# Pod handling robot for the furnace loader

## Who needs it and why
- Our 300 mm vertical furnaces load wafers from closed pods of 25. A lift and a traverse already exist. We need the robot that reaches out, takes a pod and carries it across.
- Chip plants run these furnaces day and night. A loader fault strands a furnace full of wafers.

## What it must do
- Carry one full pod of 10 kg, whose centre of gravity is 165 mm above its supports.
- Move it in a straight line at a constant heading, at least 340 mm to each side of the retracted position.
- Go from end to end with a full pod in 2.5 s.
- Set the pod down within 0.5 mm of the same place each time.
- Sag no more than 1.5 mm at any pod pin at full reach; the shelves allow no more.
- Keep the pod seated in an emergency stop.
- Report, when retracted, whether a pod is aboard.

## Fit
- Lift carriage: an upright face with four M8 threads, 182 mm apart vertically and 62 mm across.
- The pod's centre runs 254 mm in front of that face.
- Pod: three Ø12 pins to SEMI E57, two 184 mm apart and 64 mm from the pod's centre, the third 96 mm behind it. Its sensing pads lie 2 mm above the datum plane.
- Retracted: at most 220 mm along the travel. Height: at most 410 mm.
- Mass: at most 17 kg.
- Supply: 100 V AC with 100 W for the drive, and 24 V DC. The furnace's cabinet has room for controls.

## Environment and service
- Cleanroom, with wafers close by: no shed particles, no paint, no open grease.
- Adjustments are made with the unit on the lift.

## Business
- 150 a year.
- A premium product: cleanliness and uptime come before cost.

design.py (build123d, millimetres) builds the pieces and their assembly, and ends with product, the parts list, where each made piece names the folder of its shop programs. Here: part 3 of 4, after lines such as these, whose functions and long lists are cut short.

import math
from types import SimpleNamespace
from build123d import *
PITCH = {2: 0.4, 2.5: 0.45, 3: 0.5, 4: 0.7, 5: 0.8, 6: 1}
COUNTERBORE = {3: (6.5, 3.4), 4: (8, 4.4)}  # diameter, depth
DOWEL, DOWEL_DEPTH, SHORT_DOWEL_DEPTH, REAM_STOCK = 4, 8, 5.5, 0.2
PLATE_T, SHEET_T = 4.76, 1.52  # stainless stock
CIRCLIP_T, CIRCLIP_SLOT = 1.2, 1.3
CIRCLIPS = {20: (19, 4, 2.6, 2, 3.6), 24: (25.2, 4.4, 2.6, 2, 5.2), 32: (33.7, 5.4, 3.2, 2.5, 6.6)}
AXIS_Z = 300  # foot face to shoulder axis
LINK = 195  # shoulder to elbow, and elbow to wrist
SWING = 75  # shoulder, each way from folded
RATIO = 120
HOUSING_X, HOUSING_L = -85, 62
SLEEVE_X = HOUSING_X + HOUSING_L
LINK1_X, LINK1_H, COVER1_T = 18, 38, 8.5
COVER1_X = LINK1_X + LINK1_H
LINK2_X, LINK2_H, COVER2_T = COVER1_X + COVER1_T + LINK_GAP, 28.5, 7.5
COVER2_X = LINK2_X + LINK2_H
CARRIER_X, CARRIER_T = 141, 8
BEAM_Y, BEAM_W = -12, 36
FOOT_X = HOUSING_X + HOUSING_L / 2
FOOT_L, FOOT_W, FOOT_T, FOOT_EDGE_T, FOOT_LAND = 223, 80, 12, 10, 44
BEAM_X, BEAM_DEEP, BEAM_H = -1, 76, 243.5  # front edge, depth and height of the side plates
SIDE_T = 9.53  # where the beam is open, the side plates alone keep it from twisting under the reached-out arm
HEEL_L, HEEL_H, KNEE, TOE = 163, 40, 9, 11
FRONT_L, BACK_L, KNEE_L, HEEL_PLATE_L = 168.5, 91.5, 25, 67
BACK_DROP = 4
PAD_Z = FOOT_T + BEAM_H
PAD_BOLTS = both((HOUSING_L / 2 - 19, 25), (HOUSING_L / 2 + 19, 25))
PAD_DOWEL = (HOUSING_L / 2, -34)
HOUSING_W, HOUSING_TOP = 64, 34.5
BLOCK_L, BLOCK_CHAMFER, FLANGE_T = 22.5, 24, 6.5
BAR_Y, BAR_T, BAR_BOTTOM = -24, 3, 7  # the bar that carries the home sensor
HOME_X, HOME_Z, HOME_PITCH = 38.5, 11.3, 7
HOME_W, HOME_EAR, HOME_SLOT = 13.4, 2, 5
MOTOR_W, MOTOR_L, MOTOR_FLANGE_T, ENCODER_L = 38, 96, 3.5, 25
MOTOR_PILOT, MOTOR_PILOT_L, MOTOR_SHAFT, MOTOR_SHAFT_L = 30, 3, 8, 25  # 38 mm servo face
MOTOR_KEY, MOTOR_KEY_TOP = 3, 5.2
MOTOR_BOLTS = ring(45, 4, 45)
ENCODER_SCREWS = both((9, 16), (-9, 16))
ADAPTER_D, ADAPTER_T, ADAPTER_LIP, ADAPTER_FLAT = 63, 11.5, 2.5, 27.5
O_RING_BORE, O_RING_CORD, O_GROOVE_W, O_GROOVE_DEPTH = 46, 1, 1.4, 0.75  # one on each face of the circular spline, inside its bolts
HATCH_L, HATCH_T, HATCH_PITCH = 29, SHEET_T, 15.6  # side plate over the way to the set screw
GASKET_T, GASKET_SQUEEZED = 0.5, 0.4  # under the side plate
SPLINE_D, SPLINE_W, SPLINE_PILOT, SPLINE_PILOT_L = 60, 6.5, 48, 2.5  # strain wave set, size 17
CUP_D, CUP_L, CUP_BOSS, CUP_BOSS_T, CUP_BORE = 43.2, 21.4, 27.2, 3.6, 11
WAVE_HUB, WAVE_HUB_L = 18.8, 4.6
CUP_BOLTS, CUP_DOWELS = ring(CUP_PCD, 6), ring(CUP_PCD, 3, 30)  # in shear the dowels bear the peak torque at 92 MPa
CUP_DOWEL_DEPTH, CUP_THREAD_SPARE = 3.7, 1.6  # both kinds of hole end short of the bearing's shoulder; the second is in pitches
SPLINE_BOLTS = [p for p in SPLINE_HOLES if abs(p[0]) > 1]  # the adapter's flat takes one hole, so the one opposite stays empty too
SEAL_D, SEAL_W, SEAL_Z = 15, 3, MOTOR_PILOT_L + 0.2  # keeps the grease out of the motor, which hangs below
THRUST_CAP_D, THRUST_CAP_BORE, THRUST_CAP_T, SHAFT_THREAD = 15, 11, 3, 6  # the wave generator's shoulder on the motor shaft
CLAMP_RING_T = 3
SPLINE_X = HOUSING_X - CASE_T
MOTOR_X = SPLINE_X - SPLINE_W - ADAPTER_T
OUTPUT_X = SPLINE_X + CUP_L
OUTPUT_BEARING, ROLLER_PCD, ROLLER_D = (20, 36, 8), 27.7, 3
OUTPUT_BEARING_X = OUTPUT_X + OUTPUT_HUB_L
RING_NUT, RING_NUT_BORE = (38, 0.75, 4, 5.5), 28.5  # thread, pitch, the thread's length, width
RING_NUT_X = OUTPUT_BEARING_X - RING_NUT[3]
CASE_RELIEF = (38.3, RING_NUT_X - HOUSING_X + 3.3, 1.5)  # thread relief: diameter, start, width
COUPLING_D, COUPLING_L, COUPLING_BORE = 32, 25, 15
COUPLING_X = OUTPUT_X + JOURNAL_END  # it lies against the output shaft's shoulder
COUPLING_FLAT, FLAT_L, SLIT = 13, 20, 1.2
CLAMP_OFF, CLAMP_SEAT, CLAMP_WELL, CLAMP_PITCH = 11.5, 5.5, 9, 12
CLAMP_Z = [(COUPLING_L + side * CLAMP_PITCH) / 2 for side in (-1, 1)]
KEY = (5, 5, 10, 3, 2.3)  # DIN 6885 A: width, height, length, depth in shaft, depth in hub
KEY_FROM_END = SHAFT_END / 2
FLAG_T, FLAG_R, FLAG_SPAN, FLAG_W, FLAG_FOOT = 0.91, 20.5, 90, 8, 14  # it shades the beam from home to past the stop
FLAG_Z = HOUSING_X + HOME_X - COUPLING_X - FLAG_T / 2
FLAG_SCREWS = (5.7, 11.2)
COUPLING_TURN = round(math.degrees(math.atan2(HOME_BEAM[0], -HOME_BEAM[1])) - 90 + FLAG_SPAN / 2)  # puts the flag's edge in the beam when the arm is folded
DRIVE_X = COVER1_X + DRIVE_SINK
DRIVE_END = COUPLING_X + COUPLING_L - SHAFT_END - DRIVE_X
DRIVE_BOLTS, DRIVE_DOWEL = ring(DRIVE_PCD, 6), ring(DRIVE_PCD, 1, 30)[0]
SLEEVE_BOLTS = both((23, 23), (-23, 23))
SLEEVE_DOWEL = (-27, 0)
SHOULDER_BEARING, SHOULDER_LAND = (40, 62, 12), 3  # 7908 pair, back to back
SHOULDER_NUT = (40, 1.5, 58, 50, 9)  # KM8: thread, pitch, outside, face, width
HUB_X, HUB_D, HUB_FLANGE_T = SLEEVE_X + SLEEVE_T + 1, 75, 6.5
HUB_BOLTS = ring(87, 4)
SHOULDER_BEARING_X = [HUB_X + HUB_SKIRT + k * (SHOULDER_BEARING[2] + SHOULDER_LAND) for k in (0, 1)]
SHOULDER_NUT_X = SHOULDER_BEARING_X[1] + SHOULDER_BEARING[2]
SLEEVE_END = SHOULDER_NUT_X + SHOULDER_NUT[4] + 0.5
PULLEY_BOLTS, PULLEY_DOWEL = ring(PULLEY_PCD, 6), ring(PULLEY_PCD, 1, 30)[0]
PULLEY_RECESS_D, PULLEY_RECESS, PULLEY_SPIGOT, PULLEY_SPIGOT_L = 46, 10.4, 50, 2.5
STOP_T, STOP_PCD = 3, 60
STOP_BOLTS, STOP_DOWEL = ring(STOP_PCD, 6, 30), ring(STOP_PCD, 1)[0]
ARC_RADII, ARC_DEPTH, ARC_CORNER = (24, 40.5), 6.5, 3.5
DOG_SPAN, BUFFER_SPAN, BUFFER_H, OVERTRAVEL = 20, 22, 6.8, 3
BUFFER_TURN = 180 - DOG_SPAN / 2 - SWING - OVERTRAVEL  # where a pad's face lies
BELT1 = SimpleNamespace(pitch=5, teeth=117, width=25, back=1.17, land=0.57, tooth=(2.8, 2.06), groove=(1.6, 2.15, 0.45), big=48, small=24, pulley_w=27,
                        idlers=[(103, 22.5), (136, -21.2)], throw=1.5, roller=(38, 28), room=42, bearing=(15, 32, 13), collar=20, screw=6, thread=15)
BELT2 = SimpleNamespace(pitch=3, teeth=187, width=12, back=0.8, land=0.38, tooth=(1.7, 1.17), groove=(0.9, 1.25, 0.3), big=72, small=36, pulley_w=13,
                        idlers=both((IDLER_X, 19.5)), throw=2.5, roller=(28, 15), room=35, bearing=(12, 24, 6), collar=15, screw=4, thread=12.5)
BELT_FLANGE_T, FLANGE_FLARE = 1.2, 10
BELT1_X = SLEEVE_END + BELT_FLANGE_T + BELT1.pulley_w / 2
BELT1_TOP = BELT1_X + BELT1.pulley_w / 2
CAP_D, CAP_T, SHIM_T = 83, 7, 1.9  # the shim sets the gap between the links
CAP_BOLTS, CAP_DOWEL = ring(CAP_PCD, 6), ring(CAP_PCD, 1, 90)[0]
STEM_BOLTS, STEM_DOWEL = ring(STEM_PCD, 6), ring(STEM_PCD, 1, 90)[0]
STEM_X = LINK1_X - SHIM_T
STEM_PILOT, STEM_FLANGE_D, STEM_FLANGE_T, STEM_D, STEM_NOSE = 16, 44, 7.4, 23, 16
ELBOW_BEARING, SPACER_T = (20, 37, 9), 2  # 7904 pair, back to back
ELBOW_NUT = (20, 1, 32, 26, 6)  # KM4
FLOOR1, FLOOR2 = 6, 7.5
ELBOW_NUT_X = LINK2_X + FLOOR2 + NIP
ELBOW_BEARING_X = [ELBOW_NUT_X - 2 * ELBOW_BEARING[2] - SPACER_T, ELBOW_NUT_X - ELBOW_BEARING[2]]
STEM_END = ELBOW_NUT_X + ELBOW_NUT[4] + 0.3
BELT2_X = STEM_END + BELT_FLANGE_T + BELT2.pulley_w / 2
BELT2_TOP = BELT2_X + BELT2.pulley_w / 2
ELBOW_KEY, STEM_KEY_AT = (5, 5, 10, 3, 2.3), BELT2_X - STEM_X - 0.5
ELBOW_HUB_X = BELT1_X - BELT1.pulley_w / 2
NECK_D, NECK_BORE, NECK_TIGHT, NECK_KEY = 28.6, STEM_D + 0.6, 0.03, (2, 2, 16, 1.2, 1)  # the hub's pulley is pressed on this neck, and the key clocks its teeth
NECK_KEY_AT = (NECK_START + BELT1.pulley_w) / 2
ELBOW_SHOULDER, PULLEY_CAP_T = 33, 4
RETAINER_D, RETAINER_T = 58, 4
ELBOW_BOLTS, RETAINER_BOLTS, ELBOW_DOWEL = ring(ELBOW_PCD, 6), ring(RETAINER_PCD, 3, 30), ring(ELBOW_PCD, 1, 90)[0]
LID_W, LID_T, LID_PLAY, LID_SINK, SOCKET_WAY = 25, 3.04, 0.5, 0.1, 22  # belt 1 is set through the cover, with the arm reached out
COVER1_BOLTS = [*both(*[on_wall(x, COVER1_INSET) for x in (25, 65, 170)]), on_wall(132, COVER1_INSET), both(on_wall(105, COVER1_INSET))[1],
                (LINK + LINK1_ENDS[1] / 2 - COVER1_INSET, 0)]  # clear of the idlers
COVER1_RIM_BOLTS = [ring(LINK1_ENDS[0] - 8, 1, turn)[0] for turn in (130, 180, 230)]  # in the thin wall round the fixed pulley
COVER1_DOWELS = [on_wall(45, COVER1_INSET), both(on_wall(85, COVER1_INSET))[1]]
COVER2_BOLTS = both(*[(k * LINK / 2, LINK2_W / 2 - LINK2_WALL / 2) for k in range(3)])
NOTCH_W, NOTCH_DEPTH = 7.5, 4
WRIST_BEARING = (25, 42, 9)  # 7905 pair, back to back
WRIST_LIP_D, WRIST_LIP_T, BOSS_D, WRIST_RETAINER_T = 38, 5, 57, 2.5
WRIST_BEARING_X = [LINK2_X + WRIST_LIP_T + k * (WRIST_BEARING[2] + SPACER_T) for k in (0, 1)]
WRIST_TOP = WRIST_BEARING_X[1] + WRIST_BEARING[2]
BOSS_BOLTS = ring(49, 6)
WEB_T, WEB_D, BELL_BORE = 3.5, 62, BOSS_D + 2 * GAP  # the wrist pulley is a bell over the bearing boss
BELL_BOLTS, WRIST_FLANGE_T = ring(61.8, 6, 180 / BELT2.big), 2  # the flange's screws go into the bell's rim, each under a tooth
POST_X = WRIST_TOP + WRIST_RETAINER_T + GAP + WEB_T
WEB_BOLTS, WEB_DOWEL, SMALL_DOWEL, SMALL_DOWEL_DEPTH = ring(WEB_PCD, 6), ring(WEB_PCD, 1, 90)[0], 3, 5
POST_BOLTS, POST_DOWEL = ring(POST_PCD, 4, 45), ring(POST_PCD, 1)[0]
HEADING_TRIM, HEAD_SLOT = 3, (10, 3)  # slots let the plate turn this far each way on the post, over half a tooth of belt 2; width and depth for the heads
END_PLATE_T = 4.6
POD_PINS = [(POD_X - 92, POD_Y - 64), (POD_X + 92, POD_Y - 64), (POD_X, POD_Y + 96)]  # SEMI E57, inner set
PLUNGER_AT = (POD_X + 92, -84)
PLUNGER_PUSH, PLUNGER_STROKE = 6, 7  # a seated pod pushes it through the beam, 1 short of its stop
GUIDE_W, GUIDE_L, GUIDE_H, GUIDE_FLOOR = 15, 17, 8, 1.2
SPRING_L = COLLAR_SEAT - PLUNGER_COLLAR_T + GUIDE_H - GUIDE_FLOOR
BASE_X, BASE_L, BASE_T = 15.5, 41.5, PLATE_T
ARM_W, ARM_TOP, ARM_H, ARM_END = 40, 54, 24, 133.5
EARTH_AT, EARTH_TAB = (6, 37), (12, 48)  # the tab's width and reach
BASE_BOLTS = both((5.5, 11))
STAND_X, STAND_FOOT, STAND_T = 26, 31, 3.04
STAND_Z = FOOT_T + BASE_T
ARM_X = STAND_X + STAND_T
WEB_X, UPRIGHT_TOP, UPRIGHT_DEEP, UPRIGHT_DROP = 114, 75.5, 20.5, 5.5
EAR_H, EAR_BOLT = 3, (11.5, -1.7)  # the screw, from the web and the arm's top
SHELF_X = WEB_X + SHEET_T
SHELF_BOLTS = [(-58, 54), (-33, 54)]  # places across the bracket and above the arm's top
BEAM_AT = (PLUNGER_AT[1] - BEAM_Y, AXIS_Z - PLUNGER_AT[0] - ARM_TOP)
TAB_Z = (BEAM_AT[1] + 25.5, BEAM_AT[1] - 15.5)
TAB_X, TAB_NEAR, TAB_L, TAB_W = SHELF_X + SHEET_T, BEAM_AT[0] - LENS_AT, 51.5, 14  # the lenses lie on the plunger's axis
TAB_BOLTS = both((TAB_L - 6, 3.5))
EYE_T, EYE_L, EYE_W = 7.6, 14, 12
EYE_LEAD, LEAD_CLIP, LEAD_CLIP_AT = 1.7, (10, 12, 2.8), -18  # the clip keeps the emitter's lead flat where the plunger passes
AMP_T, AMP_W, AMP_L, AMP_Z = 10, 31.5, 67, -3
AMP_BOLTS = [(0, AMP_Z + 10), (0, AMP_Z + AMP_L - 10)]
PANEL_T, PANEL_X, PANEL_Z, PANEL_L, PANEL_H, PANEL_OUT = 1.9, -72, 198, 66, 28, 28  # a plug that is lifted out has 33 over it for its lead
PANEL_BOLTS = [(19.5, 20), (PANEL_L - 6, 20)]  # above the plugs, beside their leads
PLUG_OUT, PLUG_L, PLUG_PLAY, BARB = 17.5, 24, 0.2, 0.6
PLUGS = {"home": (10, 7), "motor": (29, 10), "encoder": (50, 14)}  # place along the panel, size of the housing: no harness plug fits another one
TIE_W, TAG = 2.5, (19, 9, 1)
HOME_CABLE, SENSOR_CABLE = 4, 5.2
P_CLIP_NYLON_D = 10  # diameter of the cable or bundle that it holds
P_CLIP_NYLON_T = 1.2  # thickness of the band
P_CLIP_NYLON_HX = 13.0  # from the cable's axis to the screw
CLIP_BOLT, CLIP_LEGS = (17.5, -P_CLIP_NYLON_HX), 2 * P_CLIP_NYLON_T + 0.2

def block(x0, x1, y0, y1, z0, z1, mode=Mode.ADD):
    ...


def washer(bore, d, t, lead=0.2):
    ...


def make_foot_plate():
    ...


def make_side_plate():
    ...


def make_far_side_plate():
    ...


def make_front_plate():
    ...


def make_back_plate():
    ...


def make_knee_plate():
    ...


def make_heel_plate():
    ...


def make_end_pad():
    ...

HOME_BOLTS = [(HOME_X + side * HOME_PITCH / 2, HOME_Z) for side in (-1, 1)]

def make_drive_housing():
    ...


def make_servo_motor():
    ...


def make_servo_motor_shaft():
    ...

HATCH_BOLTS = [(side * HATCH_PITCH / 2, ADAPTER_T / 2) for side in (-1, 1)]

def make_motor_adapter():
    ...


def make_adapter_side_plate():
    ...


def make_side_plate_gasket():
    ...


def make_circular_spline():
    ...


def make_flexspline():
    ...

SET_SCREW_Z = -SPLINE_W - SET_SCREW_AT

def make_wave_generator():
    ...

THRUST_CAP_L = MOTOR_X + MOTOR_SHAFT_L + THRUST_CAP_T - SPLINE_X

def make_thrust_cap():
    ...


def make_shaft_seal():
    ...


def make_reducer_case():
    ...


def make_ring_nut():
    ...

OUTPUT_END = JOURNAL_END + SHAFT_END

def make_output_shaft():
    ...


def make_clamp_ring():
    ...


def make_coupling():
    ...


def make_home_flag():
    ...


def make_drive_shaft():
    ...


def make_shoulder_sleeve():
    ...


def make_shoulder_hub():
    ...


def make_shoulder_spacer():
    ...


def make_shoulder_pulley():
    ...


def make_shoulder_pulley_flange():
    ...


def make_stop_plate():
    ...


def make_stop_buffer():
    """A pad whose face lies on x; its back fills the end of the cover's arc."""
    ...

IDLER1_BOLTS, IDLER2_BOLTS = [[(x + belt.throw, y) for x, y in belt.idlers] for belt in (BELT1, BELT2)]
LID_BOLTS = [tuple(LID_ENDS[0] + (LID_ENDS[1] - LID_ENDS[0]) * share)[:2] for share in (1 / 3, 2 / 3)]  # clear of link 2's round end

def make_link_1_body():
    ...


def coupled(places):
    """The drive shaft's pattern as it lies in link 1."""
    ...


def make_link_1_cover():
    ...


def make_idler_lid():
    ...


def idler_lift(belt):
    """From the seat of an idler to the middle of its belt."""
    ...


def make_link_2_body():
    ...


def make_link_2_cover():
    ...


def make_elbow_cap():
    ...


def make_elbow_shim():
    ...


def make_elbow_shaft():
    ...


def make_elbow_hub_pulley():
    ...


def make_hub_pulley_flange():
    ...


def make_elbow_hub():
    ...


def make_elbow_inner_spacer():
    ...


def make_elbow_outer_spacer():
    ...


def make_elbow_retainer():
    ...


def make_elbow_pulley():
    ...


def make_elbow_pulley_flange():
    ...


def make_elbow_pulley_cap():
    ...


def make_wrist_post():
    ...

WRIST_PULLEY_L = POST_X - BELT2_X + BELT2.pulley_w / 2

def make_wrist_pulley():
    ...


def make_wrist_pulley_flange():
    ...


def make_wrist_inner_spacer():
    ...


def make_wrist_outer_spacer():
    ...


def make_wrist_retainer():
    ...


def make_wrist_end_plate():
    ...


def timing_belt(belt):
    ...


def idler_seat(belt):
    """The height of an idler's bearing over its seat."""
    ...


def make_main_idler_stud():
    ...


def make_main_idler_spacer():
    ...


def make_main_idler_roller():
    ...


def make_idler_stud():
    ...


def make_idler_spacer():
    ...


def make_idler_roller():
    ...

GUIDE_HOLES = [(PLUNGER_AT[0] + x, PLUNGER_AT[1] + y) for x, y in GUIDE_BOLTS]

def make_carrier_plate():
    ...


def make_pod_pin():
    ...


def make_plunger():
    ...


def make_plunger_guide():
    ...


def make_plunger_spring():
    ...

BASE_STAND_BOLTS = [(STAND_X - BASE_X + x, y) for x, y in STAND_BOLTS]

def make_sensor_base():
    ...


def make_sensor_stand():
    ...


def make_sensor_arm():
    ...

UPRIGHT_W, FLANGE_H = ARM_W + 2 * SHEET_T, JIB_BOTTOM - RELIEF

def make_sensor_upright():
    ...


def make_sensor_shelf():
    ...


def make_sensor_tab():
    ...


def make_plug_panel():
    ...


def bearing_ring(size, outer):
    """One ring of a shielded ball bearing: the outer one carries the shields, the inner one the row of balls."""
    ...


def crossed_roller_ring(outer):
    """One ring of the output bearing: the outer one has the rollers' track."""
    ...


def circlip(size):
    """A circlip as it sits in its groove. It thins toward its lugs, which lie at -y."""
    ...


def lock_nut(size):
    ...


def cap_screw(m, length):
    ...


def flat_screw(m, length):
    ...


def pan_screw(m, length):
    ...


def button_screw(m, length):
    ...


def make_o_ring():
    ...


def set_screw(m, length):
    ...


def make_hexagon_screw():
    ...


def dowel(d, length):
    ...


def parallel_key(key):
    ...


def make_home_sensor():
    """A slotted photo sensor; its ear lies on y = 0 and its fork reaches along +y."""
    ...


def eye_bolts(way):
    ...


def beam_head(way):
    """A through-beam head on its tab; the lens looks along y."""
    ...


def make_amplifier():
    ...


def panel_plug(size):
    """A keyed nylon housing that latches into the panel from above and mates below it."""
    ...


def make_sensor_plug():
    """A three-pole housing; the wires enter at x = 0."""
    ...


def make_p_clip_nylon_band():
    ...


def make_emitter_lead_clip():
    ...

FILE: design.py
def marker_tie(cable):
    """A nylon tie round a cable along z, with its flag beside it."""
    with BuildPart() as tie:
        Cylinder(cable / 2 + 1, TIE_W)
        block(cable / 2, cable / 2 + 3.5, -2, 2, -2, 2)
        block(cable / 2 + 3, cable / 2 + 3 + TAG[1], -TAG[2] / 2, TAG[2] / 2, -TAG[0] / 2, TAG[0] / 2)
        fillet(tie.edges().filter_by(Axis.Y).group_by(Axis.X)[-1], 1.5)
        Hole(cable / 2)
    return tie.part


# ================================================================ places
def on_axis(x, at=(0, 0), turn=0, flip=False):
    """A place in the arm: at is measured from the shoulder axis toward the elbow, and across."""
    return Location((x, at[1], AXIS_Z - at[0]), (0, 90, 0)) * Rot(0, 0, turn) * Rot(180 * flip, 0, 0)


def at_elbow(x, at=(0, 0), turn=0, flip=False):
    return on_axis(x, (LINK + at[0], at[1]), turn, flip)


def in_keyway(key, d, z):
    return Plane((d / 2 - key[3], 0, z), x_dir=(0, 0, 1), z_dir=(1, 0, 0)).location


def on_shelf(x, at=(0, 0)):
    """A place on the sensor bracket: at is measured across it and up from the arm's top."""
    return Plane((x, BEAM_Y + at[0], ARM_TOP + at[1]), x_dir=(0, 1, 0), z_dir=(1, 0, 0)).location


def every(name, count, first=1):
    return [f"{name}-{k}" for k in range(first, first + count)]


def point(place):
    return [round(v, 2) for v in place.position]


if __name__ == "__main__":
    near, far, flip = Rot(90, 0, 0), Rot(-90, 0, 0), Rot(180, 0, 0)
    coupling_at = on_axis(COUPLING_X, turn=COUPLING_TURN)
    flag_at = coupling_at * Pos(0, COUPLING_FLAT, FLAG_Z)
    gasket_at = on_axis(MOTOR_X) * Pos(0, -ADAPTER_FLAT, 0) * near
    hatch_at = gasket_at * Pos(0, 0, GASKET_SQUEEZED)
    wave_at = on_axis(SPLINE_X, turn=-90)
    pad_at = Pos(HOUSING_X, BEAM_Y, PAD_Z)
    base_at = Pos(BASE_X, BEAM_Y, FOOT_T)
    panel_at = Pos(PANEL_X, BEAM_Y + BEAM_W / 2, PANEL_Z)
    tabs_at = [on_shelf(TAB_X, (TAB_NEAR, z)) for z in TAB_Z]
    idlers1_at, idlers2_at = [[on_axis(x - idler_lift(belt), p) for p in belt.idlers] for x, belt in ((BELT1_X, BELT1), (BELT2_X, BELT2))]
    clip_at = Plane((HOUSING_X + CLIP_BOLT[0], HOUSING_W / 2, AXIS_Z + CLIP_BOLT[1]), x_dir=(0, 0, -1), z_dir=(0, 1, 0)).location
    lid_x = COVER1_X + COVER1_T - LID_SINK
    home_tie_at = Plane((-68.1, -61, 272.7), x_dir=(-0.87, 0, 0.49), z_dir=(0.49, 0, 0.87)).location
    sensor_tie_at = Plane((39.7, -38, 22.2), x_dir=(0.3, -0.74, 0.6), z_dir=(0.9, 0, -0.45)).location
    sensor_plug_at = Pos(7, -14, 31.5) * Rot(0, 12, 0)

    shoulder_rings = [bearing_ring(SHOULDER_BEARING, outer) for outer in (False, True)]
    elbow_rings = [bearing_ring(ELBOW_BEARING, outer) for outer in (False, True)]
    wrist_rings = [bearing_ring(WRIST_BEARING, outer) for outer in (False, True)]
    idler1_rings, idler2_rings = [[bearing_ring(belt.bearing, outer) for outer in (False, True)] for belt in (BELT1, BELT2)]
    m2x6, m3x8, m3x10, m3x30 = [cap_screw(*size) for size in ((2, 6), (3, 8), (3, 10), (3, 30))]
    m4x6, m4x10, m4x12, m4x16, m4x25 = [cap_screw(4, length) for length in (6, 10, 12, 16, 25)]
    m5x8, m5x14, m5x16 = [cap_screw(5, length) for length in (8, 14, 16)]
    flat25x14, flat3x8, flat3x10, flat3x16 = [flat_screw(*size) for size in ((2.5, 14), (3, 8), (3, 10), (3, 16))]
    flat4x10, flat4x25, flat5x12, flat6x20 = [flat_screw(*size) for size in ((4, 10), (4, 25), (5, 12), (6, 20))]
    pan2x10, pan25x5, pan3x4, pan3x5, pan3x12 = [pan_screw(*size) for size in ((2, 10), (2.5, 5), (3, 4), (3, 5), (3, 12))]
    button3x6, button5x12 = button_screw(3, 6), button_screw(5, 12)
    dowel8, dowel12, washer4, washer5, key5 = dowel(DOWEL, 8), dowel(DOWEL, 12), washer(4.3, 9, 0.8, 0), washer(5.3, 10, 1, 0), parallel_key(KEY)
    stud1, spacer1, roller1 = make_main_idler_stud(), make_main_idler_spacer(), make_main_idler_roller()
    stud2, spacer2, roller2 = make_idler_stud(), make_idler_spacer(), make_idler_roller()
    clip1, clip2 = [circlip(belt.bearing[1]) for belt in (BELT1, BELT2)]
    o_ring, buffer, pod_pin, tab = make_o_ring(), make_stop_buffer(), make_pod_pin(), make_sensor_tab()
    sunk4 = COUNTERBORE[4][1]

    assembly = Compound(children=[
        Pos(FOOT_X, BEAM_Y, 0) * make_foot_plate(),  # Foot plate-1
        Pos(BEAM_X, BEAM_Y - BEAM_W / 2 + SIDE_T, FOOT_T) * near * make_side_plate(),  # Side plate-1
        Pos(BEAM_X, BEAM_Y + BEAM_W / 2, FOOT_T) * near * make_far_side_plate(),  # Far side plate-1
        Pos(BEAM_X, BEAM_Y, PAD_Z) * Rot(0, 90, 0) * make_front_plate(),  # Front plate-1
        Pos(BEAM_X - BEAM_DEEP, BEAM_Y, PAD_Z - BACK_DROP - BACK_L) * Rot(0, -90, 0) * make_back_plate(),  # Back plate-1
        Pos(BEAM_X - BEAM_DEEP, BEAM_Y, FOOT_T + HEEL_H + KNEE) * Rot(0, -90, 0) * make_knee_plate(),  # Knee plate-1

        Pos(BEAM_X - HEEL_L + TOE, BEAM_Y, FOOT_T + HEEL_H) * make_heel_plate(),  # Heel plate-1
        pad_at * make_end_pad(),  # End pad-1
        pad_at * Pos(*PAD_DOWEL, 1) * dowel12,  # Pad dowel-1
        Pos(HOUSING_X, 0, AXIS_Z) * make_drive_housing(),  # Drive housing-1
        *[pad_at * Pos(*p, -1) * washer5 for p in PAD_BOLTS],  # Pad washer
        *[pad_at * Pos(*p, -1) * flip * m5x16 for p in PAD_BOLTS],  # Pad screw

        on_axis(MOTOR_X) * make_servo_motor(),  # Servo motor-1
        on_axis(MOTOR_X, turn=-90) * make_servo_motor_shaft(),  # Servo motor shaft-1
        *[on_axis(MOTOR_X - MOTOR_L, p, flip=True) * pan25x5 for p in ENCODER_SCREWS],  # Encoder cover screw
        *[on_axis(MOTOR_X - MOTOR_FLANGE_T, p, flip=True) * m3x10 for p in MOTOR_BOLTS],  # Motor screw
        on_axis(MOTOR_X) * make_motor_adapter(),  # Motor adapter-1
        on_axis(MOTOR_X + SEAL_Z) * make_shaft_seal(),  # Shaft seal-1
        gasket_at * make_side_plate_gasket(),  # Side plate gasket-1
        hatch_at * make_adapter_side_plate(),  # Adapter side plate-1
        *[hatch_at * Pos(*p, HATCH_T) * button3x6 for p in HATCH_BOLTS],  # Side plate screw
        wave_at * make_wave_generator(),  # Wave generator-1
        wave_at * Pos(MOTOR_KEY_TOP + 4, 0, SET_SCREW_Z) * Rot(0, 90, 0) * set_screw(3, 4),  # Set screw-1
        wave_at * make_thrust_cap(),  # Thrust cap-1
        wave_at * Pos(0, 0, THRUST_CAP_L) * flat3x8,  # Thrust cap screw-1
        on_axis(SPLINE_X) * make_circular_spline(),  # Circular spline-1
        *[on_axis(x) * o_ring for x in (SPLINE_X - SPLINE_W - O_GROOVE_DEPTH / 2, SPLINE_X + SPLINE_PILOT_L + O_GROOVE_DEPTH / 2)],  # Reducer O-ring
        on_axis(SPLINE_X, turn=COUPLING_TURN) * make_flexspline(),  # Flexspline-1
        on_axis(HOUSING_X) * make_reducer_case(),  # Reducer case-1
        *[on_axis(MOTOR_X + COUNTERBORE[3][1], p, flip=True) * m3x30 for p in SPLINE_BOLTS],  # Reducer screw
        on_axis(OUTPUT_BEARING_X) * crossed_roller_ring(False),  # Output bearing inner ring-1
        on_axis(OUTPUT_BEARING_X) * crossed_roller_ring(True),  # Output bearing outer ring-1
        on_axis(RING_NUT_X) * make_ring_nut(),  # Ring nut-1
        on_axis(OUTPUT_X, turn=COUPLING_TURN) * make_output_shaft(),  # Output shaft-1
        on_axis(OUTPUT_BEARING_X + OUTPUT_BEARING[2]) * circlip(OUTPUT_BEARING[0]),  # Output circlip-1
        on_axis(OUTPUT_X - CUP_BOSS_T - CLAMP_RING_T, turn=COUPLING_TURN) * make_clamp_ring(),  # Clamp ring-1
        *[on_axis(OUTPUT_X - CUP_BOSS_T - CLAMP_RING_T, p, flip=True) * m3x10 for p in coupled(CUP_BOLTS)],  # Flexspline screw
        *[on_axis(OUTPUT_X + CUP_DOWEL_DEPTH - 0.2, p, flip=True) * dowel8 for p in coupled(CUP_DOWELS)],  # Flexspline dowel
        on_axis(OUTPUT_X, turn=COUPLING_TURN) * in_keyway(KEY, COUPLING_BORE, OUTPUT_END - KEY_FROM_END) * key5,  # Coupling key-1
        on_axis(DRIVE_X, turn=COUPLING_TURN) * in_keyway(KEY, COUPLING_BORE, DRIVE_END + KEY_FROM_END) * key5,  # Coupling key-2
        coupling_at * make_coupling(),  # Coupling-1
        *[coupling_at * Pos(CLAMP_SEAT, -CLAMP_OFF, z) * Rot(0, 90, 0) * m5x14 for z in CLAMP_Z],  # Clamp screw
        flag_at * make_home_flag(),  # Home flag-1
        *[flag_at * Pos(0, FLAG_T, z) * far * pan25x5 for z in FLAG_SCREWS],  # Flag screw
        Pos(HOUSING_X + HOME_X, BAR_Y, AXIS_Z + HOME_Z) * make_home_sensor(),  # Home sensor-1
        *[Pos(HOUSING_X + x, BAR_Y - HOME_EAR, AXIS_Z + z) * near * cap_screw(3, 5) for x, z in HOME_BOLTS],  # Home sensor screw

        on_axis(SLEEVE_X) * make_shoulder_sleeve(),  # Shoulder sleeve-1
        on_axis(SLEEVE_X - 6, SLEEVE_DOWEL) * dowel12,  # Sleeve dowel-1
        *[on_axis(SLEEVE_X - FLANGE_T - 1, p) * washer5 for p in SLEEVE_BOLTS],  # Sleeve washer
        *[on_axis(SLEEVE_X - FLANGE_T - 1, p, flip=True) * m5x14 for p in SLEEVE_BOLTS],  # Sleeve screw
        *[on_axis(x) * shoulder_rings[0] for x in SHOULDER_BEARING_X],  # Shoulder bearing inner ring
        *[on_axis(x) * shoulder_rings[1] for x in SHOULDER_BEARING_X],  # Shoulder bearing outer ring
        on_axis(SHOULDER_BEARING_X[1] - SHOULDER_LAND) * make_shoulder_spacer(),  # Shoulder spacer-1
        on_axis(SHOULDER_NUT_X) * lock_nut(SHOULDER_NUT),  # Shoulder lock nut-1
        on_axis(LINK1_X) * make_shoulder_hub(),  # Shoulder hub-1
        *[on_axis(LINK1_X - HUB_FLANGE_T, p, flip=True) * m4x16 for p in HUB_BOLTS],  # Hub screw
        on_axis(SLEEVE_END) * make_shoulder_pulley_flange(),  # Shoulder pulley flange-1
        on_axis(SLEEVE_END + BELT_FLANGE_T) * make_shoulder_pulley(),  # Shoulder pulley-1
        on_axis(SLEEVE_END - 7, PULLEY_DOWEL) * dowel(DOWEL, 16),  # Pulley dowel-1
        *[on_axis(BELT1_TOP - PULLEY_RECESS, p) * m4x25 for p in PULLEY_BOLTS],  # Pulley screw
        on_axis(BELT1_TOP) * make_stop_plate(),  # Stop plate-1
        on_axis(BELT1_TOP - SHORT_DOWEL_DEPTH + 0.3, STOP_DOWEL) * dowel8,  # Stop plate dowel-1
        *[on_axis(BELT1_TOP + STOP_T, p) * flat4x10 for p in STOP_BOLTS],  # Stop plate screw
        on_axis(COVER1_X + ARC_DEPTH - BUFFER_H, turn=BUFFER_TURN) * buffer,  # Stop buffer-1
        on_axis(COVER1_X + ARC_DEPTH, turn=-BUFFER_TURN, flip=True) * buffer,  # Stop buffer-2
        on_axis(DRIVE_X, turn=COUPLING_TURN) * make_drive_shaft(),  # Drive shaft-1
        on_axis(DRIVE_X - 7, coupled([DRIVE_DOWEL])[0]) * dowel12,  # Drive dowel-1
        *[on_axis(COVER1_X + COVER1_T - sunk4, p) * m4x10 for p in coupled(DRIVE_BOLTS)],  # Drive screw

        on_axis(LINK1_X) * make_link_1_body(),  # Link 1 body-1
        on_axis(COVER1_X) * make_link_1_cover(),  # Link 1 cover-1
        *[on_axis(COVER1_X - 7, p) * dowel12 for p in COVER1_DOWELS],  # Cover dowel
        *[on_axis(COVER1_X + COVER1_T - sunk4, p) * m4x12 for p in COVER1_BOLTS],  # Link 1 cover screw
        *[on_axis(COVER1_X + COVER1_T, p) * flat3x16 for p in COVER1_RIM_BOLTS],  # Link 1 rim screw
        on_axis(lid_x - LID_T) * make_idler_lid(),  # Idler lid-1
        *[on_axis(lid_x, p) * flat3x8 for p in LID_BOLTS],  # Lid screw
        on_axis(BELT1_X) * timing_belt(BELT1),  # Link 1 belt-1
        on_axis(BELT2_X) * timing_belt(BELT2),  # Link 2 belt-1
        *[at * spacer1 for at in idlers1_at],  # Main idler spacer
        *[at * stud1 for at in idlers1_at],  # Main idler stud
        *[at * Pos(0, 0, idler_seat(BELT1)) * idler1_rings[0] for at in idlers1_at],  # Main idler bearing inner ring
        *[at * Pos(0, 0, idler_seat(BELT1)) * idler1_rings[1] for at in idlers1_at],  # Main idler bearing outer ring
        *[at * Pos(0, 0, idler_lift(BELT1)) * roller1 for at in idlers1_at],  # Main idler roller
        *[at * Pos(0, 0, idler_seat(BELT1) - CIRCLIP_T) * clip1 for at in idlers1_at],  # Main idler circlip
        *[on_axis(LINK1_X, p, flip=True) * flat6x20 for p in IDLER1_BOLTS],  # Main idler screw
        *[at * spacer2 for at in idlers2_at],  # Idler spacer
        *[at * stud2 for at in idlers2_at],  # Idler stud
        *[at * Pos(0, 0, idler_seat(BELT2)) * idler2_rings[0] for at in idlers2_at],  # Idler bearing inner ring
        *[at * Pos(0, 0, idler_seat(BELT2)) * idler2_rings[1] for at in idlers2_at],  # Idler bearing outer ring
        *[at * Pos(0, 0, idler_lift(BELT2)) * roller2 for at in idlers2_at],  # Idler roller
        *[at * Pos(0, 0, idler_seat(BELT2) - CIRCLIP_T) * clip2 for at in idlers2_at],  # Idler circlip
        *[on_axis(LINK2_X, p, flip=True) * flat4x25 for p in IDLER2_BOLTS],  # Idler screw

        at_elbow(STEM_X) * make_elbow_cap(),  # Elbow cap-1
        at_elbow(STEM_X) * make_elbow_shim(),  # Elbow shim-1
        at_elbow(STEM_X) * make_elbow_shaft(),  # Elbow shaft-1
        *[at_elbow(STEM_X - CAP_T + sunk4, p, flip=True) * m4x12 for p in CAP_BOLTS],  # Cap screw
        *[at_elbow(STEM_X - CAP_T + sunk4, p, flip=True) * m4x10 for p in STEM_BOLTS],  # Elbow shaft screw
        *[at_elbow(STEM_X - 5, p) * dowel12 for p in (CAP_DOWEL, STEM_DOWEL)],  # Cap dowel
        at_elbow(ELBOW_HUB_X) * make_elbow_hub(),  # Elbow hub-1
        at_elbow(ELBOW_HUB_X) * make_elbow_hub_pulley(),  # Elbow hub pulley-1
        at_elbow(ELBOW_HUB_X) * make_hub_pulley_flange(),  # Hub pulley flange-1
        at_elbow(ELBOW_HUB_X) * in_keyway(NECK_KEY, NECK_D, NECK_KEY_AT) * parallel_key(NECK_KEY),  # Hub pulley key-1
        *[at_elbow(x) * elbow_rings[0] for x in ELBOW_BEARING_X],  # Elbow bearing inner ring
        *[at_elbow(x) * elbow_rings[1] for x in ELBOW_BEARING_X],  # Elbow bearing outer ring
        at_elbow(ELBOW_BEARING_X[1] - SPACER_T) * make_elbow_inner_spacer(),  # Elbow inner spacer-1
        at_elbow(ELBOW_BEARING_X[1] - SPACER_T) * make_elbow_outer_spacer(),  # Elbow outer spacer-1
        at_elbow(ELBOW_NUT_X) * lock_nut(ELBOW_NUT),  # Elbow lock nut-1
        at_elbow(ELBOW_NUT_X) * make_elbow_retainer(),  # Elbow retainer-1
        *[at_elbow(ELBOW_NUT_X + RETAINER_T, p) * flat3x10 for p in RETAINER_BOLTS],  # Elbow retainer screw
        at_elbow(LINK2_X - 7, ELBOW_DOWEL) * dowel12,  # Elbow dowel-1
        *[at_elbow(LINK2_X + FLOOR2 - sunk4, p) * m4x10 for p in ELBOW_BOLTS],  # Elbow screw
        at_elbow(STEM_END) * make_elbow_pulley_flange(),  # Elbow pulley flange-1
        at_elbow(STEM_X) * in_keyway(ELBOW_KEY, STEM_NOSE, STEM_KEY_AT) * parallel_key(ELBOW_KEY),  # Elbow key-1
        at_elbow(STEM_END + BELT_FLANGE_T) * make_elbow_pulley(),  # Elbow pulley-1
        at_elbow(BELT2_TOP) * make_elbow_pulley_cap(),  # Elbow pulley cap-1
        at_elbow(BELT2_TOP + PULLEY_CAP_T) * flat5x12,  # End screw-1

        on_axis(LINK2_X) * make_link_2_body(),  # Link 2 body-1
        on_axis(COVER2_X) * make_link_2_cover(),  # Link 2 cover-1
        *[on_axis(COVER2_X + COVER2_T - NOTCH_DEPTH, p) * m3x10 for p in COVER2_BOLTS],  # Link 2 cover screw
        *[on_axis(x) * wrist_rings[0] for x in WRIST_BEARING_X],  # Wrist bearing inner ring
        *[on_axis(x) * wrist_rings[1] for x in WRIST_BEARING_X],  # Wrist bearing outer ring
        on_axis(WRIST_BEARING_X[1] - SPACER_T) * make_wrist_inner_spacer(),  # Wrist inner spacer-1
        on_axis(WRIST_BEARING_X[1] - SPACER_T) * make_wrist_outer_spacer(),  # Wrist outer spacer-1
        on_axis(WRIST_TOP) * make_wrist_retainer(),  # Wrist retainer-1
        *[on_axis(WRIST_TOP + WRIST_RETAINER_T, p) * flat3x8 for p in BOSS_BOLTS],  # Retainer screw
        on_axis(POST_X) * make_wrist_post(),  # Wrist post-1
        on_axis(POST_X - WRIST_PULLEY_L) * make_wrist_pulley(),  # Wrist pulley-1
        on_axis(POST_X - WRIST_PULLEY_L - WRIST_FLANGE_T) * make_wrist_pulley_flange(),  # Wrist pulley flange-1
        *[on_axis(POST_X - WRIST_PULLEY_L - WRIST_FLANGE_T, p, flip=True) * m2x6 for p in BELL_BOLTS],  # Wrist flange screw
        on_axis(POST_X - WEB_T + 0.2, WEB_DOWEL) * dowel(SMALL_DOWEL, 8),  # Wrist dowel-1
        *[on_axis(POST_X - WEB_T, p, flip=True) * flat3x8 for p in WEB_BOLTS],  # Wrist pulley screw
        on_axis(WRIST_BEARING_X[0], flip=True) * make_wrist_end_plate(),  # Wrist end plate-1
        on_axis(WRIST_BEARING_X[0] - END_PLATE_T, flip=True) * flat5x12,  # End screw-2

        on_axis(CARRIER_X) * make_carrier_plate(),  # Carrier plate-1
        on_axis(CARRIER_X - 7, POST_DOWEL) * dowel12,  # Carrier dowel-1
        *[on_axis(CARRIER_X + CARRIER_T - HEAD_SLOT[1], p) * button5x12 for p in POST_BOLTS],  # Carrier screw
        *[on_axis(CARRIER_X + CARRIER_T, p, -50) * pod_pin for p in POD_PINS],  # Pod pin
        *[on_axis(CARRIER_X + COUNTERBORE[3][1], p, flip=True) * m3x8 for p in POD_PINS],  # Pin screw
        on_axis(CARRIER_X, PLUNGER_AT) * make_plunger(),  # Plunger-1
        on_axis(CARRIER_X - GUIDE_H + GUIDE_FLOOR, PLUNGER_AT) * make_plunger_spring(),  # Plunger spring-1
        on_axis(CARRIER_X, PLUNGER_AT) * make_plunger_guide(),  # Plunger guide-1
        *[on_axis(CARRIER_X + CARRIER_T, p) * flat25x14 for p in GUIDE_HOLES],  # Guide screw

        base_at * make_sensor_base(),  # Sensor base-1
        *[base_at * Pos(*p, BASE_T) * flat4x10 for p in BASE_BOLTS],  # Base screw
        base_at * Pos(*EARTH_AT, BASE_T) * washer5,  # Earth washer-1
        base_at * Pos(*EARTH_AT, BASE_T + 1) * washer5,  # Earth washer-2
        base_at * Pos(*EARTH_AT, BASE_T + 2) * m5x8,  # Earth screw-1
        Pos(STAND_X, BEAM_Y, STAND_Z) * make_sensor_stand(),  # Sensor stand-1
        *[base_at * Pos(*p, BASE_T + STAND_T) * washer4 for p in BASE_STAND_BOLTS],  # Stand washer
        *[base_at * Pos(*p, BASE_T + STAND_T + 0.8) * make_hexagon_screw() for p in BASE_STAND_BOLTS],  # Stand screw
        Pos(ARM_X, BEAM_Y, ARM_TOP) * make_sensor_arm(),  # Sensor arm-1
        Pos(WEB_X, BEAM_Y, ARM_TOP) * make_sensor_upright(),  # Sensor upright-1
        *[Pos(WEB_X + EAR_BOLT[0], BEAM_Y + side * UPRIGHT_W / 2, ARM_TOP + EAR_BOLT[1]) * way * pan3x5 for side, way in ((-1, near), (1, far))],  # Upright screw
        on_shelf(SHELF_X) * make_sensor_shelf(),  # Sensor shelf-1
        *[on_shelf(TAB_X, p) * pan3x4 for p in SHELF_BOLTS],  # Shelf screw
        *[at * tab for at in tabs_at],  # Sensor tab
        *[at * Pos(*p, SHEET_T) * pan3x4 for at in tabs_at for p in TAB_BOLTS],  # Tab screw
        tabs_at[0] * Pos(0, 0, SHEET_T) * beam_head(-1),  # Beam emitter-1
        tabs_at[1] * Pos(0, 0, SHEET_T) * beam_head(1),  # Beam receiver-1
        *[at * Pos(*p, SHEET_T + EYE_T) * pan2x10 for at, way in zip(tabs_at, (-1, 1)) for p in eye_bolts(way)],  # Beam head screw
        on_shelf(TAB_X, (LEAD_CLIP_AT, BEAM_AT[1])) * make_emitter_lead_clip(),  # Emitter lead clip-1
        Pos(SHELF_X, BEAM_Y, ARM_TOP) * make_amplifier(),  # Sensor amplifier-1
        *[on_shelf(SHELF_X + AMP_T, p) * pan3x12 for p in AMP_BOLTS],  # Amplifier screw

        clip_at * Pos(-P_CLIP_NYLON_HX, 0, 0) * make_p_clip_nylon_band(),  # Motor lead clip-1
        clip_at * Pos(0, 0, CLIP_LEGS) * washer4,  # Clip washer-1
        clip_at * Pos(0, 0, CLIP_LEGS + 0.8) * pan_screw(4, 8),  # Clip screw-1
        panel_at * make_plug_panel(),  # Plug panel-1
        *[panel_at * Pos(x, PANEL_T, z) * far * m4x6 for x, z in PANEL_BOLTS],  # Panel screw
        panel_at * Pos(PLUGS["home"][0], PLUG_OUT, 0) * panel_plug(PLUGS["home"][1]),  # Home sensor plug-1
        panel_at * Pos(PLUGS["motor"][0], PLUG_OUT, 0) * panel_plug(PLUGS["motor"][1]),  # Motor plug-1
        panel_at * Pos(PLUGS["encoder"][0], PLUG_OUT, 0) * panel_plug(PLUGS["encoder"][1]),  # Encoder plug-1
        sensor_plug_at * make_sensor_plug(),  # Pod sensor plug-1
        home_tie_at * marker_tie(HOME_CABLE),  # Home lead marker-1
        sensor_tie_at * marker_tie(SENSOR_CABLE),  # Sensor cable marker-1
    ])

    def made(material, finish, *names, **more):
        return {name: {"folder": name.lower().replace(" ", "_"), "material": material, "finish": finish, **more} for name in names}

    def standard(size, *names, finish="stainless steel"):
        return {name: {"bought": size, "finish": finish} for name in names}

    def unit(name, material, finish, grams, **more):
        return {"bought": name, "material": material, "finish": finish, "grams": grams, **more}

    def bearing(name, sold_as, grams):
        return {f"{name} bearing {part} ring": unit(sold_as, "bearing steel", "ground steel", share * grams) for part, share in (("inner", 0.45), ("outer", 0.55))}

    def spring_ring(size, grams):
        kind = "shaft circlip DIN 471" if CIRCLIPS[size][0] < size else "bore circlip DIN 472"
        return unit(f"{kind} {size} x {CIRCLIP_T}, groove {CIRCLIPS[size][0]} x {CIRCLIP_SLOT}", "spring steel", "blackened spring steel", grams)

    def thread(d, pitch, start, end, male=False):
        return {"male": male, "d": d, "pitch": pitch, "from": start, "to": end}

    def rings(name, k):
        return [f"{name} bearing inner ring-{k}", f"{name} bearing outer ring-{k}"]

    def put(copies, way, travel):
        return {"put": [copies] if isinstance(copies, str) else copies, "from": way, "travel": travel}

    def way_of(place):
        return [round(v, 4) for v in Plane(place).z_dir]

    def idler_steps(name, k):
        group = f"{name.lower()} {k}"
        return [{"group": group, "steps": [{"put": [f"{name} roller-{k}"]}, put(rings(name, k), IN, 25), put(f"{name} circlip-{k}", IN, 12), put(f"{name} stud-{k}", OUT, 30), put(f"{name} spacer-{k}", IN, 15)]},
                put(f"@{group}", OUT, 40), put(f"{name} screw-{k}", IN, 30)]

    def idler_axles(name):
        return [copy for part in ("spacer", "stud", "bearing inner ring", "screw") for copy in every(f"{name} {part}", 2)]

    def lead(d, finish, *points):
        return {"d": d, "finish": finish, "through": [["frame", *(p if isinstance(p[0], list) else [p])] for p in points]}

    OUT, IN, ABOVE, BELOW, FAR, NEAR = [1, 0, 0], [-1, 0, 0], [0, 0, 1], [0, 0, -1], [0, 1, 0], [0, -1, 0]
    MOTOR = "AC servo motor 100 W 100 V, 3000 rpm, 0.32 N m, 38 mm frame, incremental encoder 2500 pulses, ordered with a nickel-plated case"
    REDUCER = f"strain wave reducer, cup component set 17, {RATIO} to 1, 24 N m, cup bored 11 with 6 holes of 3.5, ordered with a 48 mm pilot, a keyed hub, 3 dowel holes and the circular spline nickel plated outside"
    IDLERS = [("Main idler", 1), ("Main idler", 2), ("Idler", 1), ("Idler", 2)]
    idler_centres = [point(at * Pos(0, 0, idler_lift(belt))) for belt, places in ((BELT1, idlers1_at), (BELT2, idlers2_at)) for at in places]
    clip_y, lead_x, lead_y = HOUSING_W / 2 + P_CLIP_NYLON_T + P_CLIP_NYLON_D / 2, TAB_X + 0.5 + EYE_LEAD / 2, BEAM_Y + LEAD_CLIP_AT
    plug_top = {name: point(panel_at * Pos(x, PLUG_OUT, 6)) for name, (x, _) in PLUGS.items()}
    sleeve_start = [point(sensor_tie_at * Pos(0, 0, 5)), way_of(sensor_tie_at * flip)]
    spring_seat = CARRIER_X - GUIDE_H + GUIDE_FLOOR
    straps, sides = ["Front plate-1", "Back plate-1", "Knee plate-1", "Heel plate-1"], ["Side plate-1", "Far side plate-1"]

    product = {
        "name": "Wafer cassette handling robot",
        "yearly": 150,
        "pieces": {
            **made("stainless steel 304", "brushed stainless steel", "Foot plate", "Side plate", "Far side plate", "Front plate", "Back plate", "Knee plate", "Heel plate", "End pad", "Plug panel"),
            **made("stainless steel 304", "stainless steel", "Adapter side plate", "Home flag", "Idler lid", "Elbow shim",
                   "Sensor base", "Sensor stand", "Sensor arm", "Sensor upright", "Sensor shelf", "Sensor tab", "Plunger spring"),
            **made("stainless steel 303", "stainless steel", "Thrust cap", "Clamp ring", "Shoulder sleeve", "Shoulder hub", "Shoulder spacer",
                   "Shoulder pulley flange", "Hub pulley flange", "Elbow pulley flange", "Wrist pulley flange",
                   "Elbow cap", "Elbow shaft", "Elbow hub", "Elbow hub pulley", "Elbow inner spacer", "Elbow outer spacer", "Elbow retainer", "Elbow pulley cap",
                   "Wrist post", "Wrist inner spacer", "Wrist outer spacer", "Wrist retainer", "Wrist end plate", "Pod pin",
                   "Main idler stud", "Main idler spacer", "Main idler roller", "Idler stud", "Idler spacer", "Idler roller"),
            **made("stainless steel 303", "stainless steel", "Reducer case", threads=[thread(*RING_NUT[:2], [0, 0, RING_NUT_X - HOUSING_X], [0, 0, CASE_RELIEF[1]])]),
            **made("stainless steel 303", "stainless steel", "Ring nut", threads=[thread(*RING_NUT[:2], [0, 0, 0], [0, 0, RING_NUT[2]], male=True)]),
            **made("alloy steel 42CrMo4", "nickel", "Output shaft", "Coupling", "Drive shaft"),  # from quenched and tempered bar

            **made("aluminium 6061-T6", "aluminium", "Drive housing", "Motor adapter", "Link 1 body", "Link 1 cover", "Link 2 body", "Link 2 cover", "Carrier plate", "Plunger guide",
                   "Shoulder pulley", "Stop plate", "Elbow pulley", "Wrist pulley"),
            **made("acetal (POM)", "white plastic", "Plunger"),
            **made("TPU", "#c8892b plastic", "Stop buffer"),  # 95 Shore A
            **made("rubber NBR", "black rubber", "Side plate gasket"),
            "Servo motor": unit(MOTOR, "aluminium", "nickel", 534, threads=[thread(2.5, PITCH[2.5], [*p, -MOTOR_L], [*p, 8 - MOTOR_L]) for p in ENCODER_SCREWS]),
            "Servo motor shaft": unit(MOTOR, "steel C45", "bright steel", 16, threads=[thread(3, PITCH[3], [0, 0, MOTOR_SHAFT_L], [0, 0, MOTOR_SHAFT_L - SHAFT_THREAD])]),
            "Shaft seal": unit("rotary shaft seal 8 x 15 x 3, single lip, nbr", "rubber", "black rubber", 1),
            "Circular spline": unit(REDUCER, "cast iron", "nickel", 75),
            "Flexspline": unit(REDUCER, "alloy steel", "bright steel", 30),
            "Wave generator": unit(REDUCER, "bearing steel", "bright steel", 45, threads=[thread(3, PITCH[3], [MOTOR_KEY_TOP, 0, SET_SCREW_Z], [WAVE_HUB / 2, 0, SET_SCREW_Z])]),
            **bearing("Output", "crossed roller bearing 20 x 36 x 8, split outer ring, 3.1 kN, sealed", 40),
            **bearing("Shoulder", "angular contact ball bearing 7908, 40 x 62 x 12, 25 degrees, paired for 1000 N preload, shielded, cleanroom grease", 110),
            **bearing("Elbow", "angular contact ball bearing 7904, 20 x 37 x 9, 25 degrees, paired for 500 N preload, shielded, cleanroom grease", 36),
            **bearing("Wrist", "angular contact ball bearing 7905, 25 x 42 x 9, 25 degrees, paired for 500 N preload, shielded, cleanroom grease", 42),
            **bearing("Main idler", "double-row ball bearing 3002-2RS C3, 15 x 32 x 13", 43),
            **bearing("Idler", "ball bearing 6901-2RS C3, 12 x 24 x 6", 11),
            "Output circlip": spring_ring(OUTPUT_BEARING[0], 1.3),
            "Main idler circlip": spring_ring(BELT1.bearing[1], 2.3),
            "Idler circlip": spring_ring(BELT2.bearing[1], 1.4),
            "Shoulder lock nut": unit("self-locking bearing nut M40x1.5, KM8 size", "stainless steel", "stainless steel", 85, threads=[thread(*SHOULDER_NUT[:2], [0, 0, 0], [0, 0, SHOULDER_NUT[4]])]),
            "Elbow lock nut": unit("self-locking bearing nut M20x1, KM4 size", "stainless steel", "stainless steel", 19, threads=[thread(*ELBOW_NUT[:2], [0, 0, 0], [0, 0, ELBOW_NUT[4]])]),
            # both belts are of the low-dust kind, on glass cord, which bears the back bend round the idlers
            "Link 1 belt": unit("timing belt round-tooth 5 mm, 25 wide, endless, 585 long, 117 teeth, high-power grade, 1200 N working pull", "rubber", "black rubber", 50, flexible=True),
            "Link 2 belt": unit("timing belt round-tooth 3 mm, 12 wide, endless, 561 long, 187 teeth", "rubber", "black rubber", 15, flexible=True),
            "Coupling key": unit("parallel key DIN6885 A 5 x 5 x 10, steel C45", "steel C45", "bright steel", 1.8),
            "Hub pulley key": unit("parallel key DIN6885 A 2 x 2 x 16, steel C45", "steel C45", "bright steel", 0.5),
            "Elbow key": unit("parallel key DIN6885 A 5 x 5 x 10, steel C45", "steel C45", "bright steel", 1.8),
            "Home sensor": unit("slotted photo sensor 24 V, 5 mm slot, with lead", "PBT", "black plastic", 3),
            "Beam emitter": unit("through-beam photo sensor head, emitter", "PC", "black plastic", 3),
            "Beam receiver": unit("through-beam photo sensor head, receiver", "PC", "black plastic", 3),
            "Sensor amplifier": unit("photo sensor amplifier 24 V 35 mA, NPN output", "ABS", "dark grey plastic", 30),
            "Home sensor plug": unit("signal panel plug, 4 poles, keyed, 2.5 mm pitch, 50 V 1 A", "PA6", "black plastic", 1.5),
            "Motor plug": unit("panel plug, 4 poles, keyed, 4.14 mm pitch, 250 V 7 A", "PA6", "white plastic", 3),
            "Encoder plug": unit("panel plug, 9 poles, keyed, 4.14 mm pitch", "PA6", "white plastic", 5),
            "Pod sensor plug": unit("cable plug, 3 poles, keyed, 4.14 mm pitch", "PA6", "#e4e2cc plastic", 2),
            "Motor lead clip": unit("nylon P-clip 10 mm, 10 wide, M4, black", "PA6", "black plastic", 0.9, flexible=True),
            "Emitter lead clip": unit("self-adhesive flat cable clip 10 x 12, nylon", "PA6", "white plastic", 0.3),
            "Home lead marker": unit("marker cable tie 2.5 x 100, nylon", "PA6", "white plastic", 0.4),
            "Sensor cable marker": unit("marker cable tie 2.5 x 100, nylon", "PA6", "white plastic", 0.4),
            # the ring nut and the screws in the drive and the links go in with a medium, low-outgassing thread locker
            **standard("ISO4762 M2x6", "Wrist flange screw"),
            **standard("ISO4762 M3x5", "Home sensor screw"),
            **standard("ISO4762 M3x8", "Pin screw"),
            **standard("ISO4762 M3x10", "Motor screw", "Link 2 cover screw"),
            **standard("ISO4762 M3x10", "Flexspline screw", finish="blackened steel"),  # class 12.9; the dowels beside them bear the torque
            **standard("ISO4762 M3x30", "Reducer screw"),
            **standard("ISO4762 M4x6", "Panel screw"),
            **standard("ISO4762 M4x10", "Elbow shaft screw", "Elbow screw", "Drive screw"),
            **standard("ISO4762 M4x12", "Link 1 cover screw", "Cap screw"),
            **standard("ISO4762 M4x16", "Hub screw"),
            **standard("ISO4762 M4x25", "Pulley screw"),
            **standard("ISO4762 M5x8", "Earth screw"),
            **standard("ISO4762 M5x14", "Sleeve screw"),
            **standard("ISO4762 M5x14", "Clamp screw", finish="blackened steel"),  # class 12.9, tightened to 9 N m
            **standard("ISO4762 M5x16", "Pad screw"),
            **standard("ISO10642 M2.5x14", "Guide screw"),
            **standard("ISO10642 M3x8", "Retainer screw", "Wrist pulley screw", "Lid screw", "Thrust cap screw"),
            **standard("ISO10642 M3x10", "Elbow retainer screw"),
            **standard("ISO10642 M3x16", "Link 1 rim screw"),
            **standard("ISO10642 M4x10", "Base screw", "Stop plate screw"),
            **standard("ISO10642 M4x25", "Idler screw"),
            **standard("ISO10642 M5x12", "End screw"),
            **standard("ISO10642 M6x20", "Main idler screw"),
            **standard("ISO7380 M3x6", "Side plate screw"),
            **standard("ISO7380 M5x12", "Carrier screw"),
            **standard("ISO7045 M2.5x5", "Encoder cover screw", finish="blackened steel"),
            **standard("ISO7045 M2x10", "Beam head screw"),
            **standard("ISO7045 M2.5x5", "Flag screw"),
            **standard("ISO7045 M3x4", "Shelf screw", "Tab screw"),
            **standard("ISO7045 M3x5", "Upright screw"),
            **standard("ISO7045 M3x12", "Amplifier screw"),
            **standard("ISO7045 M4x8", "Clip screw"),
            **standard("ISO4026 M3x4", "Set screw"),
            **standard("ISO4017 M4x8", "Stand screw"),
            **standard("ISO7089 M4", "Clip washer", "Stand washer"),
            **standard("ISO7089 M5", "Pad washer", "Sleeve washer", "Earth washer"),
            **standard("ORING 46x1", "Reducer O-ring", finish="black rubber"),  # nitrile
            **standard("ISO2338 3x8", "Wrist dowel"),
            **standard("ISO2338 4x8", "Flexspline dowel", "Stop plate dowel"),
            **standard("ISO2338 4x12", "Pad dowel", "Sleeve dowel", "Drive dowel", "Cover dowel", "Cap dowel", "Elbow dowel", "Carrier dowel"),
            **standard("ISO2338 4x16", "Pulley dowel"),
        },
        "bodies": {
            "frame": ["Foot plate-1"],
            "rotor": ["Servo motor shaft-1", "Wave generator-1", "Set screw-1", "Thrust cap-1", "Thrust cap screw-1"],
            "link 1": ["Link 1 body-1", "Link 1 cover-1", *every("Link 1 cover screw", len(COVER1_BOLTS)), *every("Link 1 rim screw", 3), *every("Cover dowel", 2),
                       "Shoulder hub-1", *every("Hub screw", 4), *every("Shoulder bearing outer ring", 2),
                       "Drive shaft-1", "Drive dowel-1", *every("Drive screw", 6), *every("Stop buffer", 2), "Idler lid-1", *every("Lid screw", 2),
                       "Coupling-1", *every("Clamp screw", 2), *every("Coupling key", 2), "Home flag-1", *every("Flag screw", 2),
                       "Output shaft-1", "Output bearing inner ring-1", "Output circlip-1", "Flexspline-1", "Clamp ring-1", *every("Flexspline screw", 6), *every("Flexspline dowel", 3),
                       "Link 1 belt-1", *idler_axles("Main idler"),
                       "Elbow cap-1", "Elbow shim-1", "Elbow shaft-1", *every("Cap screw", 6), *every("Elbow shaft screw", 6), *every("Cap dowel", 2), *every("Elbow bearing inner ring", 2),
                       "Elbow inner spacer-1", "Elbow lock nut-1", "Elbow pulley flange-1", "Elbow key-1", "Elbow pulley-1", "Elbow pulley cap-1", "End screw-1"],
            "link 2": ["Link 2 body-1", "Link 2 cover-1", *every("Link 2 cover screw", 6), "Elbow hub-1", "Elbow hub pulley-1", "Hub pulley flange-1", "Hub pulley key-1",
                       *every("Elbow bearing outer ring", 2), "Elbow outer spacer-1", "Elbow retainer-1",
                       *every("Elbow retainer screw", 3), "Elbow dowel-1", *every("Elbow screw", 6), "Link 2 belt-1", *idler_axles("Idler"),
                       *every("Wrist bearing outer ring", 2), "Wrist outer spacer-1", "Wrist retainer-1", *every("Retainer screw", 6)],
            "carrier": ["Carrier plate-1", "Carrier dowel-1", *every("Carrier screw", 4), *every("Pod pin", 3), *every("Pin screw", 3), "Plunger guide-1", *every("Guide screw", 2), "Plunger spring-1",
                        "Wrist post-1", "Wrist pulley-1", "Wrist dowel-1", *every("Wrist pulley screw", 6), "Wrist pulley flange-1", *every("Wrist flange screw", 6),
                        *every("Wrist bearing inner ring", 2), "Wrist inner spacer-1", "Wrist end plate-1", "End screw-2"],
            "plunger": ["Plunger-1"],
            **{f"idler {n}": [f"{name} roller-{k}", f"{name} bearing outer ring-{k}", f"{name} circlip-{k}"] for n, (name, k) in enumerate(IDLERS, 1)},
        },
        "joins": [
            *[[side, other, "weld"] for side in sides for other in ("Foot plate-1", "End pad-1", *straps)],  # TIG fillets
            ["Sensor arm-1", "Sensor stand-1", "weld"], ["Sensor upright-1", "Sensor arm-1", "weld"],  # TIG seams, from inside
            ["Coupling-1", "Output shaft-1", "clamp"], ["Coupling-1", "Drive shaft-1", "clamp"],
            ["Pad dowel-1", "End pad-1", "press"], ["Sleeve dowel-1", "Shoulder sleeve-1", "press"], ["Pulley dowel-1", "Shoulder sleeve-1", "press"], ["Stop plate dowel-1", "Shoulder pulley-1", "press"],
            *[[pad, "Link 1 cover-1", "glue"] for pad in every("Stop buffer", 2)], ["Shaft seal-1", "Motor adapter-1", "press"], ["Emitter lead clip-1", "Sensor shelf-1", "glue"],
            ["Drive dowel-1", "Drive shaft-1", "press"], *[[pin, "Link 1 body-1", "press"] for pin in every("Cover dowel", 2)], *[[pin, "Elbow cap-1", "press"] for pin in every("Cap dowel", 2)],
            ["Elbow hub pulley-1", "Elbow hub-1", "press"], ["Hub pulley flange-1", "Elbow hub pulley-1", "press"],
            ["Elbow dowel-1", "Elbow hub-1", "press"], ["Wrist dowel-1", "Wrist post-1", "press"], ["Carrier dowel-1", "Wrist post-1", "press"],
            ["Output bearing inner ring-1", "Output shaft-1", "press"], *[[pin, "Output shaft-1", "press"] for pin in every("Flexspline dowel", 3)],
            *[[outer, "Shoulder hub-1", "press"] for outer in every("Shoulder bearing outer ring", 2)],
            *[[f"{name} bearing outer ring-{k}", f"{name} roller-{k}", "press"] for name, k in IDLERS],
            ["Output circlip-1", "Output shaft-1", "snap"], *[[f"{name} circlip-{k}", f"{name} roller-{k}", "snap"] for name, k in IDLERS],
            *[[plug, "Plug panel-1", "snap"] for plug in ("Home sensor plug-1", "Motor plug-1", "Encoder plug-1")],
        ],
        "joints": [
            {"name": "shoulder", "type": "hinge", "on": "frame", "moves": "link 1", "at": point(on_axis(SHOULDER_BEARING_X[1])), "axis": OUT, "range": [-SWING, SWING]},
            {"name": "elbow", "type": "hinge", "on": "link 1", "moves": "link 2", "at": point(at_elbow(ELBOW_BEARING_X[1])), "axis": OUT, "range": [-2 * SWING, 2 * SWING]},
            {"name": "wrist", "type": "hinge", "on": "link 2", "moves": "carrier", "at": point(on_axis(WRIST_BEARING_X[1])), "axis": OUT, "range": [-SWING, SWING]},
            {"name": "rotor", "type": "hinge", "on": "frame", "moves": "rotor", "at": point(on_axis(MOTOR_X)), "axis": OUT},
            {"name": "plunger", "type": "slide", "on": "carrier", "moves": "plunger", "at": point(on_axis(CARRIER_X, PLUNGER_AT)), "axis": IN, "range": [0, PLUNGER_STROKE], "holds_by": "load"},
            *[{"name": f"idler {k}", "type": "hinge", "on": "link 1" if k < 3 else "link 2", "moves": f"idler {k}", "at": at, "axis": OUT} for k, at in enumerate(idler_centres, 1)],
        ],
        "stops": [{"joint": "plunger", "at": 0, "between": ["Plunger-1", "Carrier plate-1"]}, {"joint": "plunger", "at": PLUNGER_STROKE, "between": ["Plunger-1", "Plunger guide-1"]}],
        "couples": [
            # the hard stops lie 3 degrees past the shoulder's range, so the controller ends it, and the belts end the other two
            {"follows": "rotor", "drive": "shoulder", "ratio": -RATIO, "between": ["Wave generator-1", "Flexspline-1"], "unit": True},
            # each link swings round a pulley that is fast to the body before it, so the next joint turns back
            {"follows": "elbow", "drive": "shoulder", "ratio": -BELT1.big / BELT1.small, "between": ["Elbow hub pulley-1", "Shoulder pulley-1"], "belt": "Link 1 belt-1"},
            {"follows": "wrist", "drive": "elbow", "ratio": -BELT2.small / BELT2.big, "between": ["Wrist pulley-1", "Elbow pulley-1"], "belt": "Link 2 belt-1"},
            *[{"follows": f"idler {k}", "drive": "shoulder", "between": [f"Main idler roller-{k}", "Shoulder pulley-1"], "belt": "Link 1 belt-1"} for k in (1, 2)],
            *[{"follows": f"idler {k + 2}", "drive": "elbow", "between": [f"Idler roller-{k}", "Elbow pulley-1"], "belt": "Link 2 belt-1"} for k in (1, 2)],
        ],
        "springs": [{"copy": "Plunger spring-1", "from": ["carrier", point(on_axis(spring_seat, PLUNGER_AT))], "to": ["plunger", point(on_axis(spring_seat + SPRING_L, PLUNGER_AT))]}],
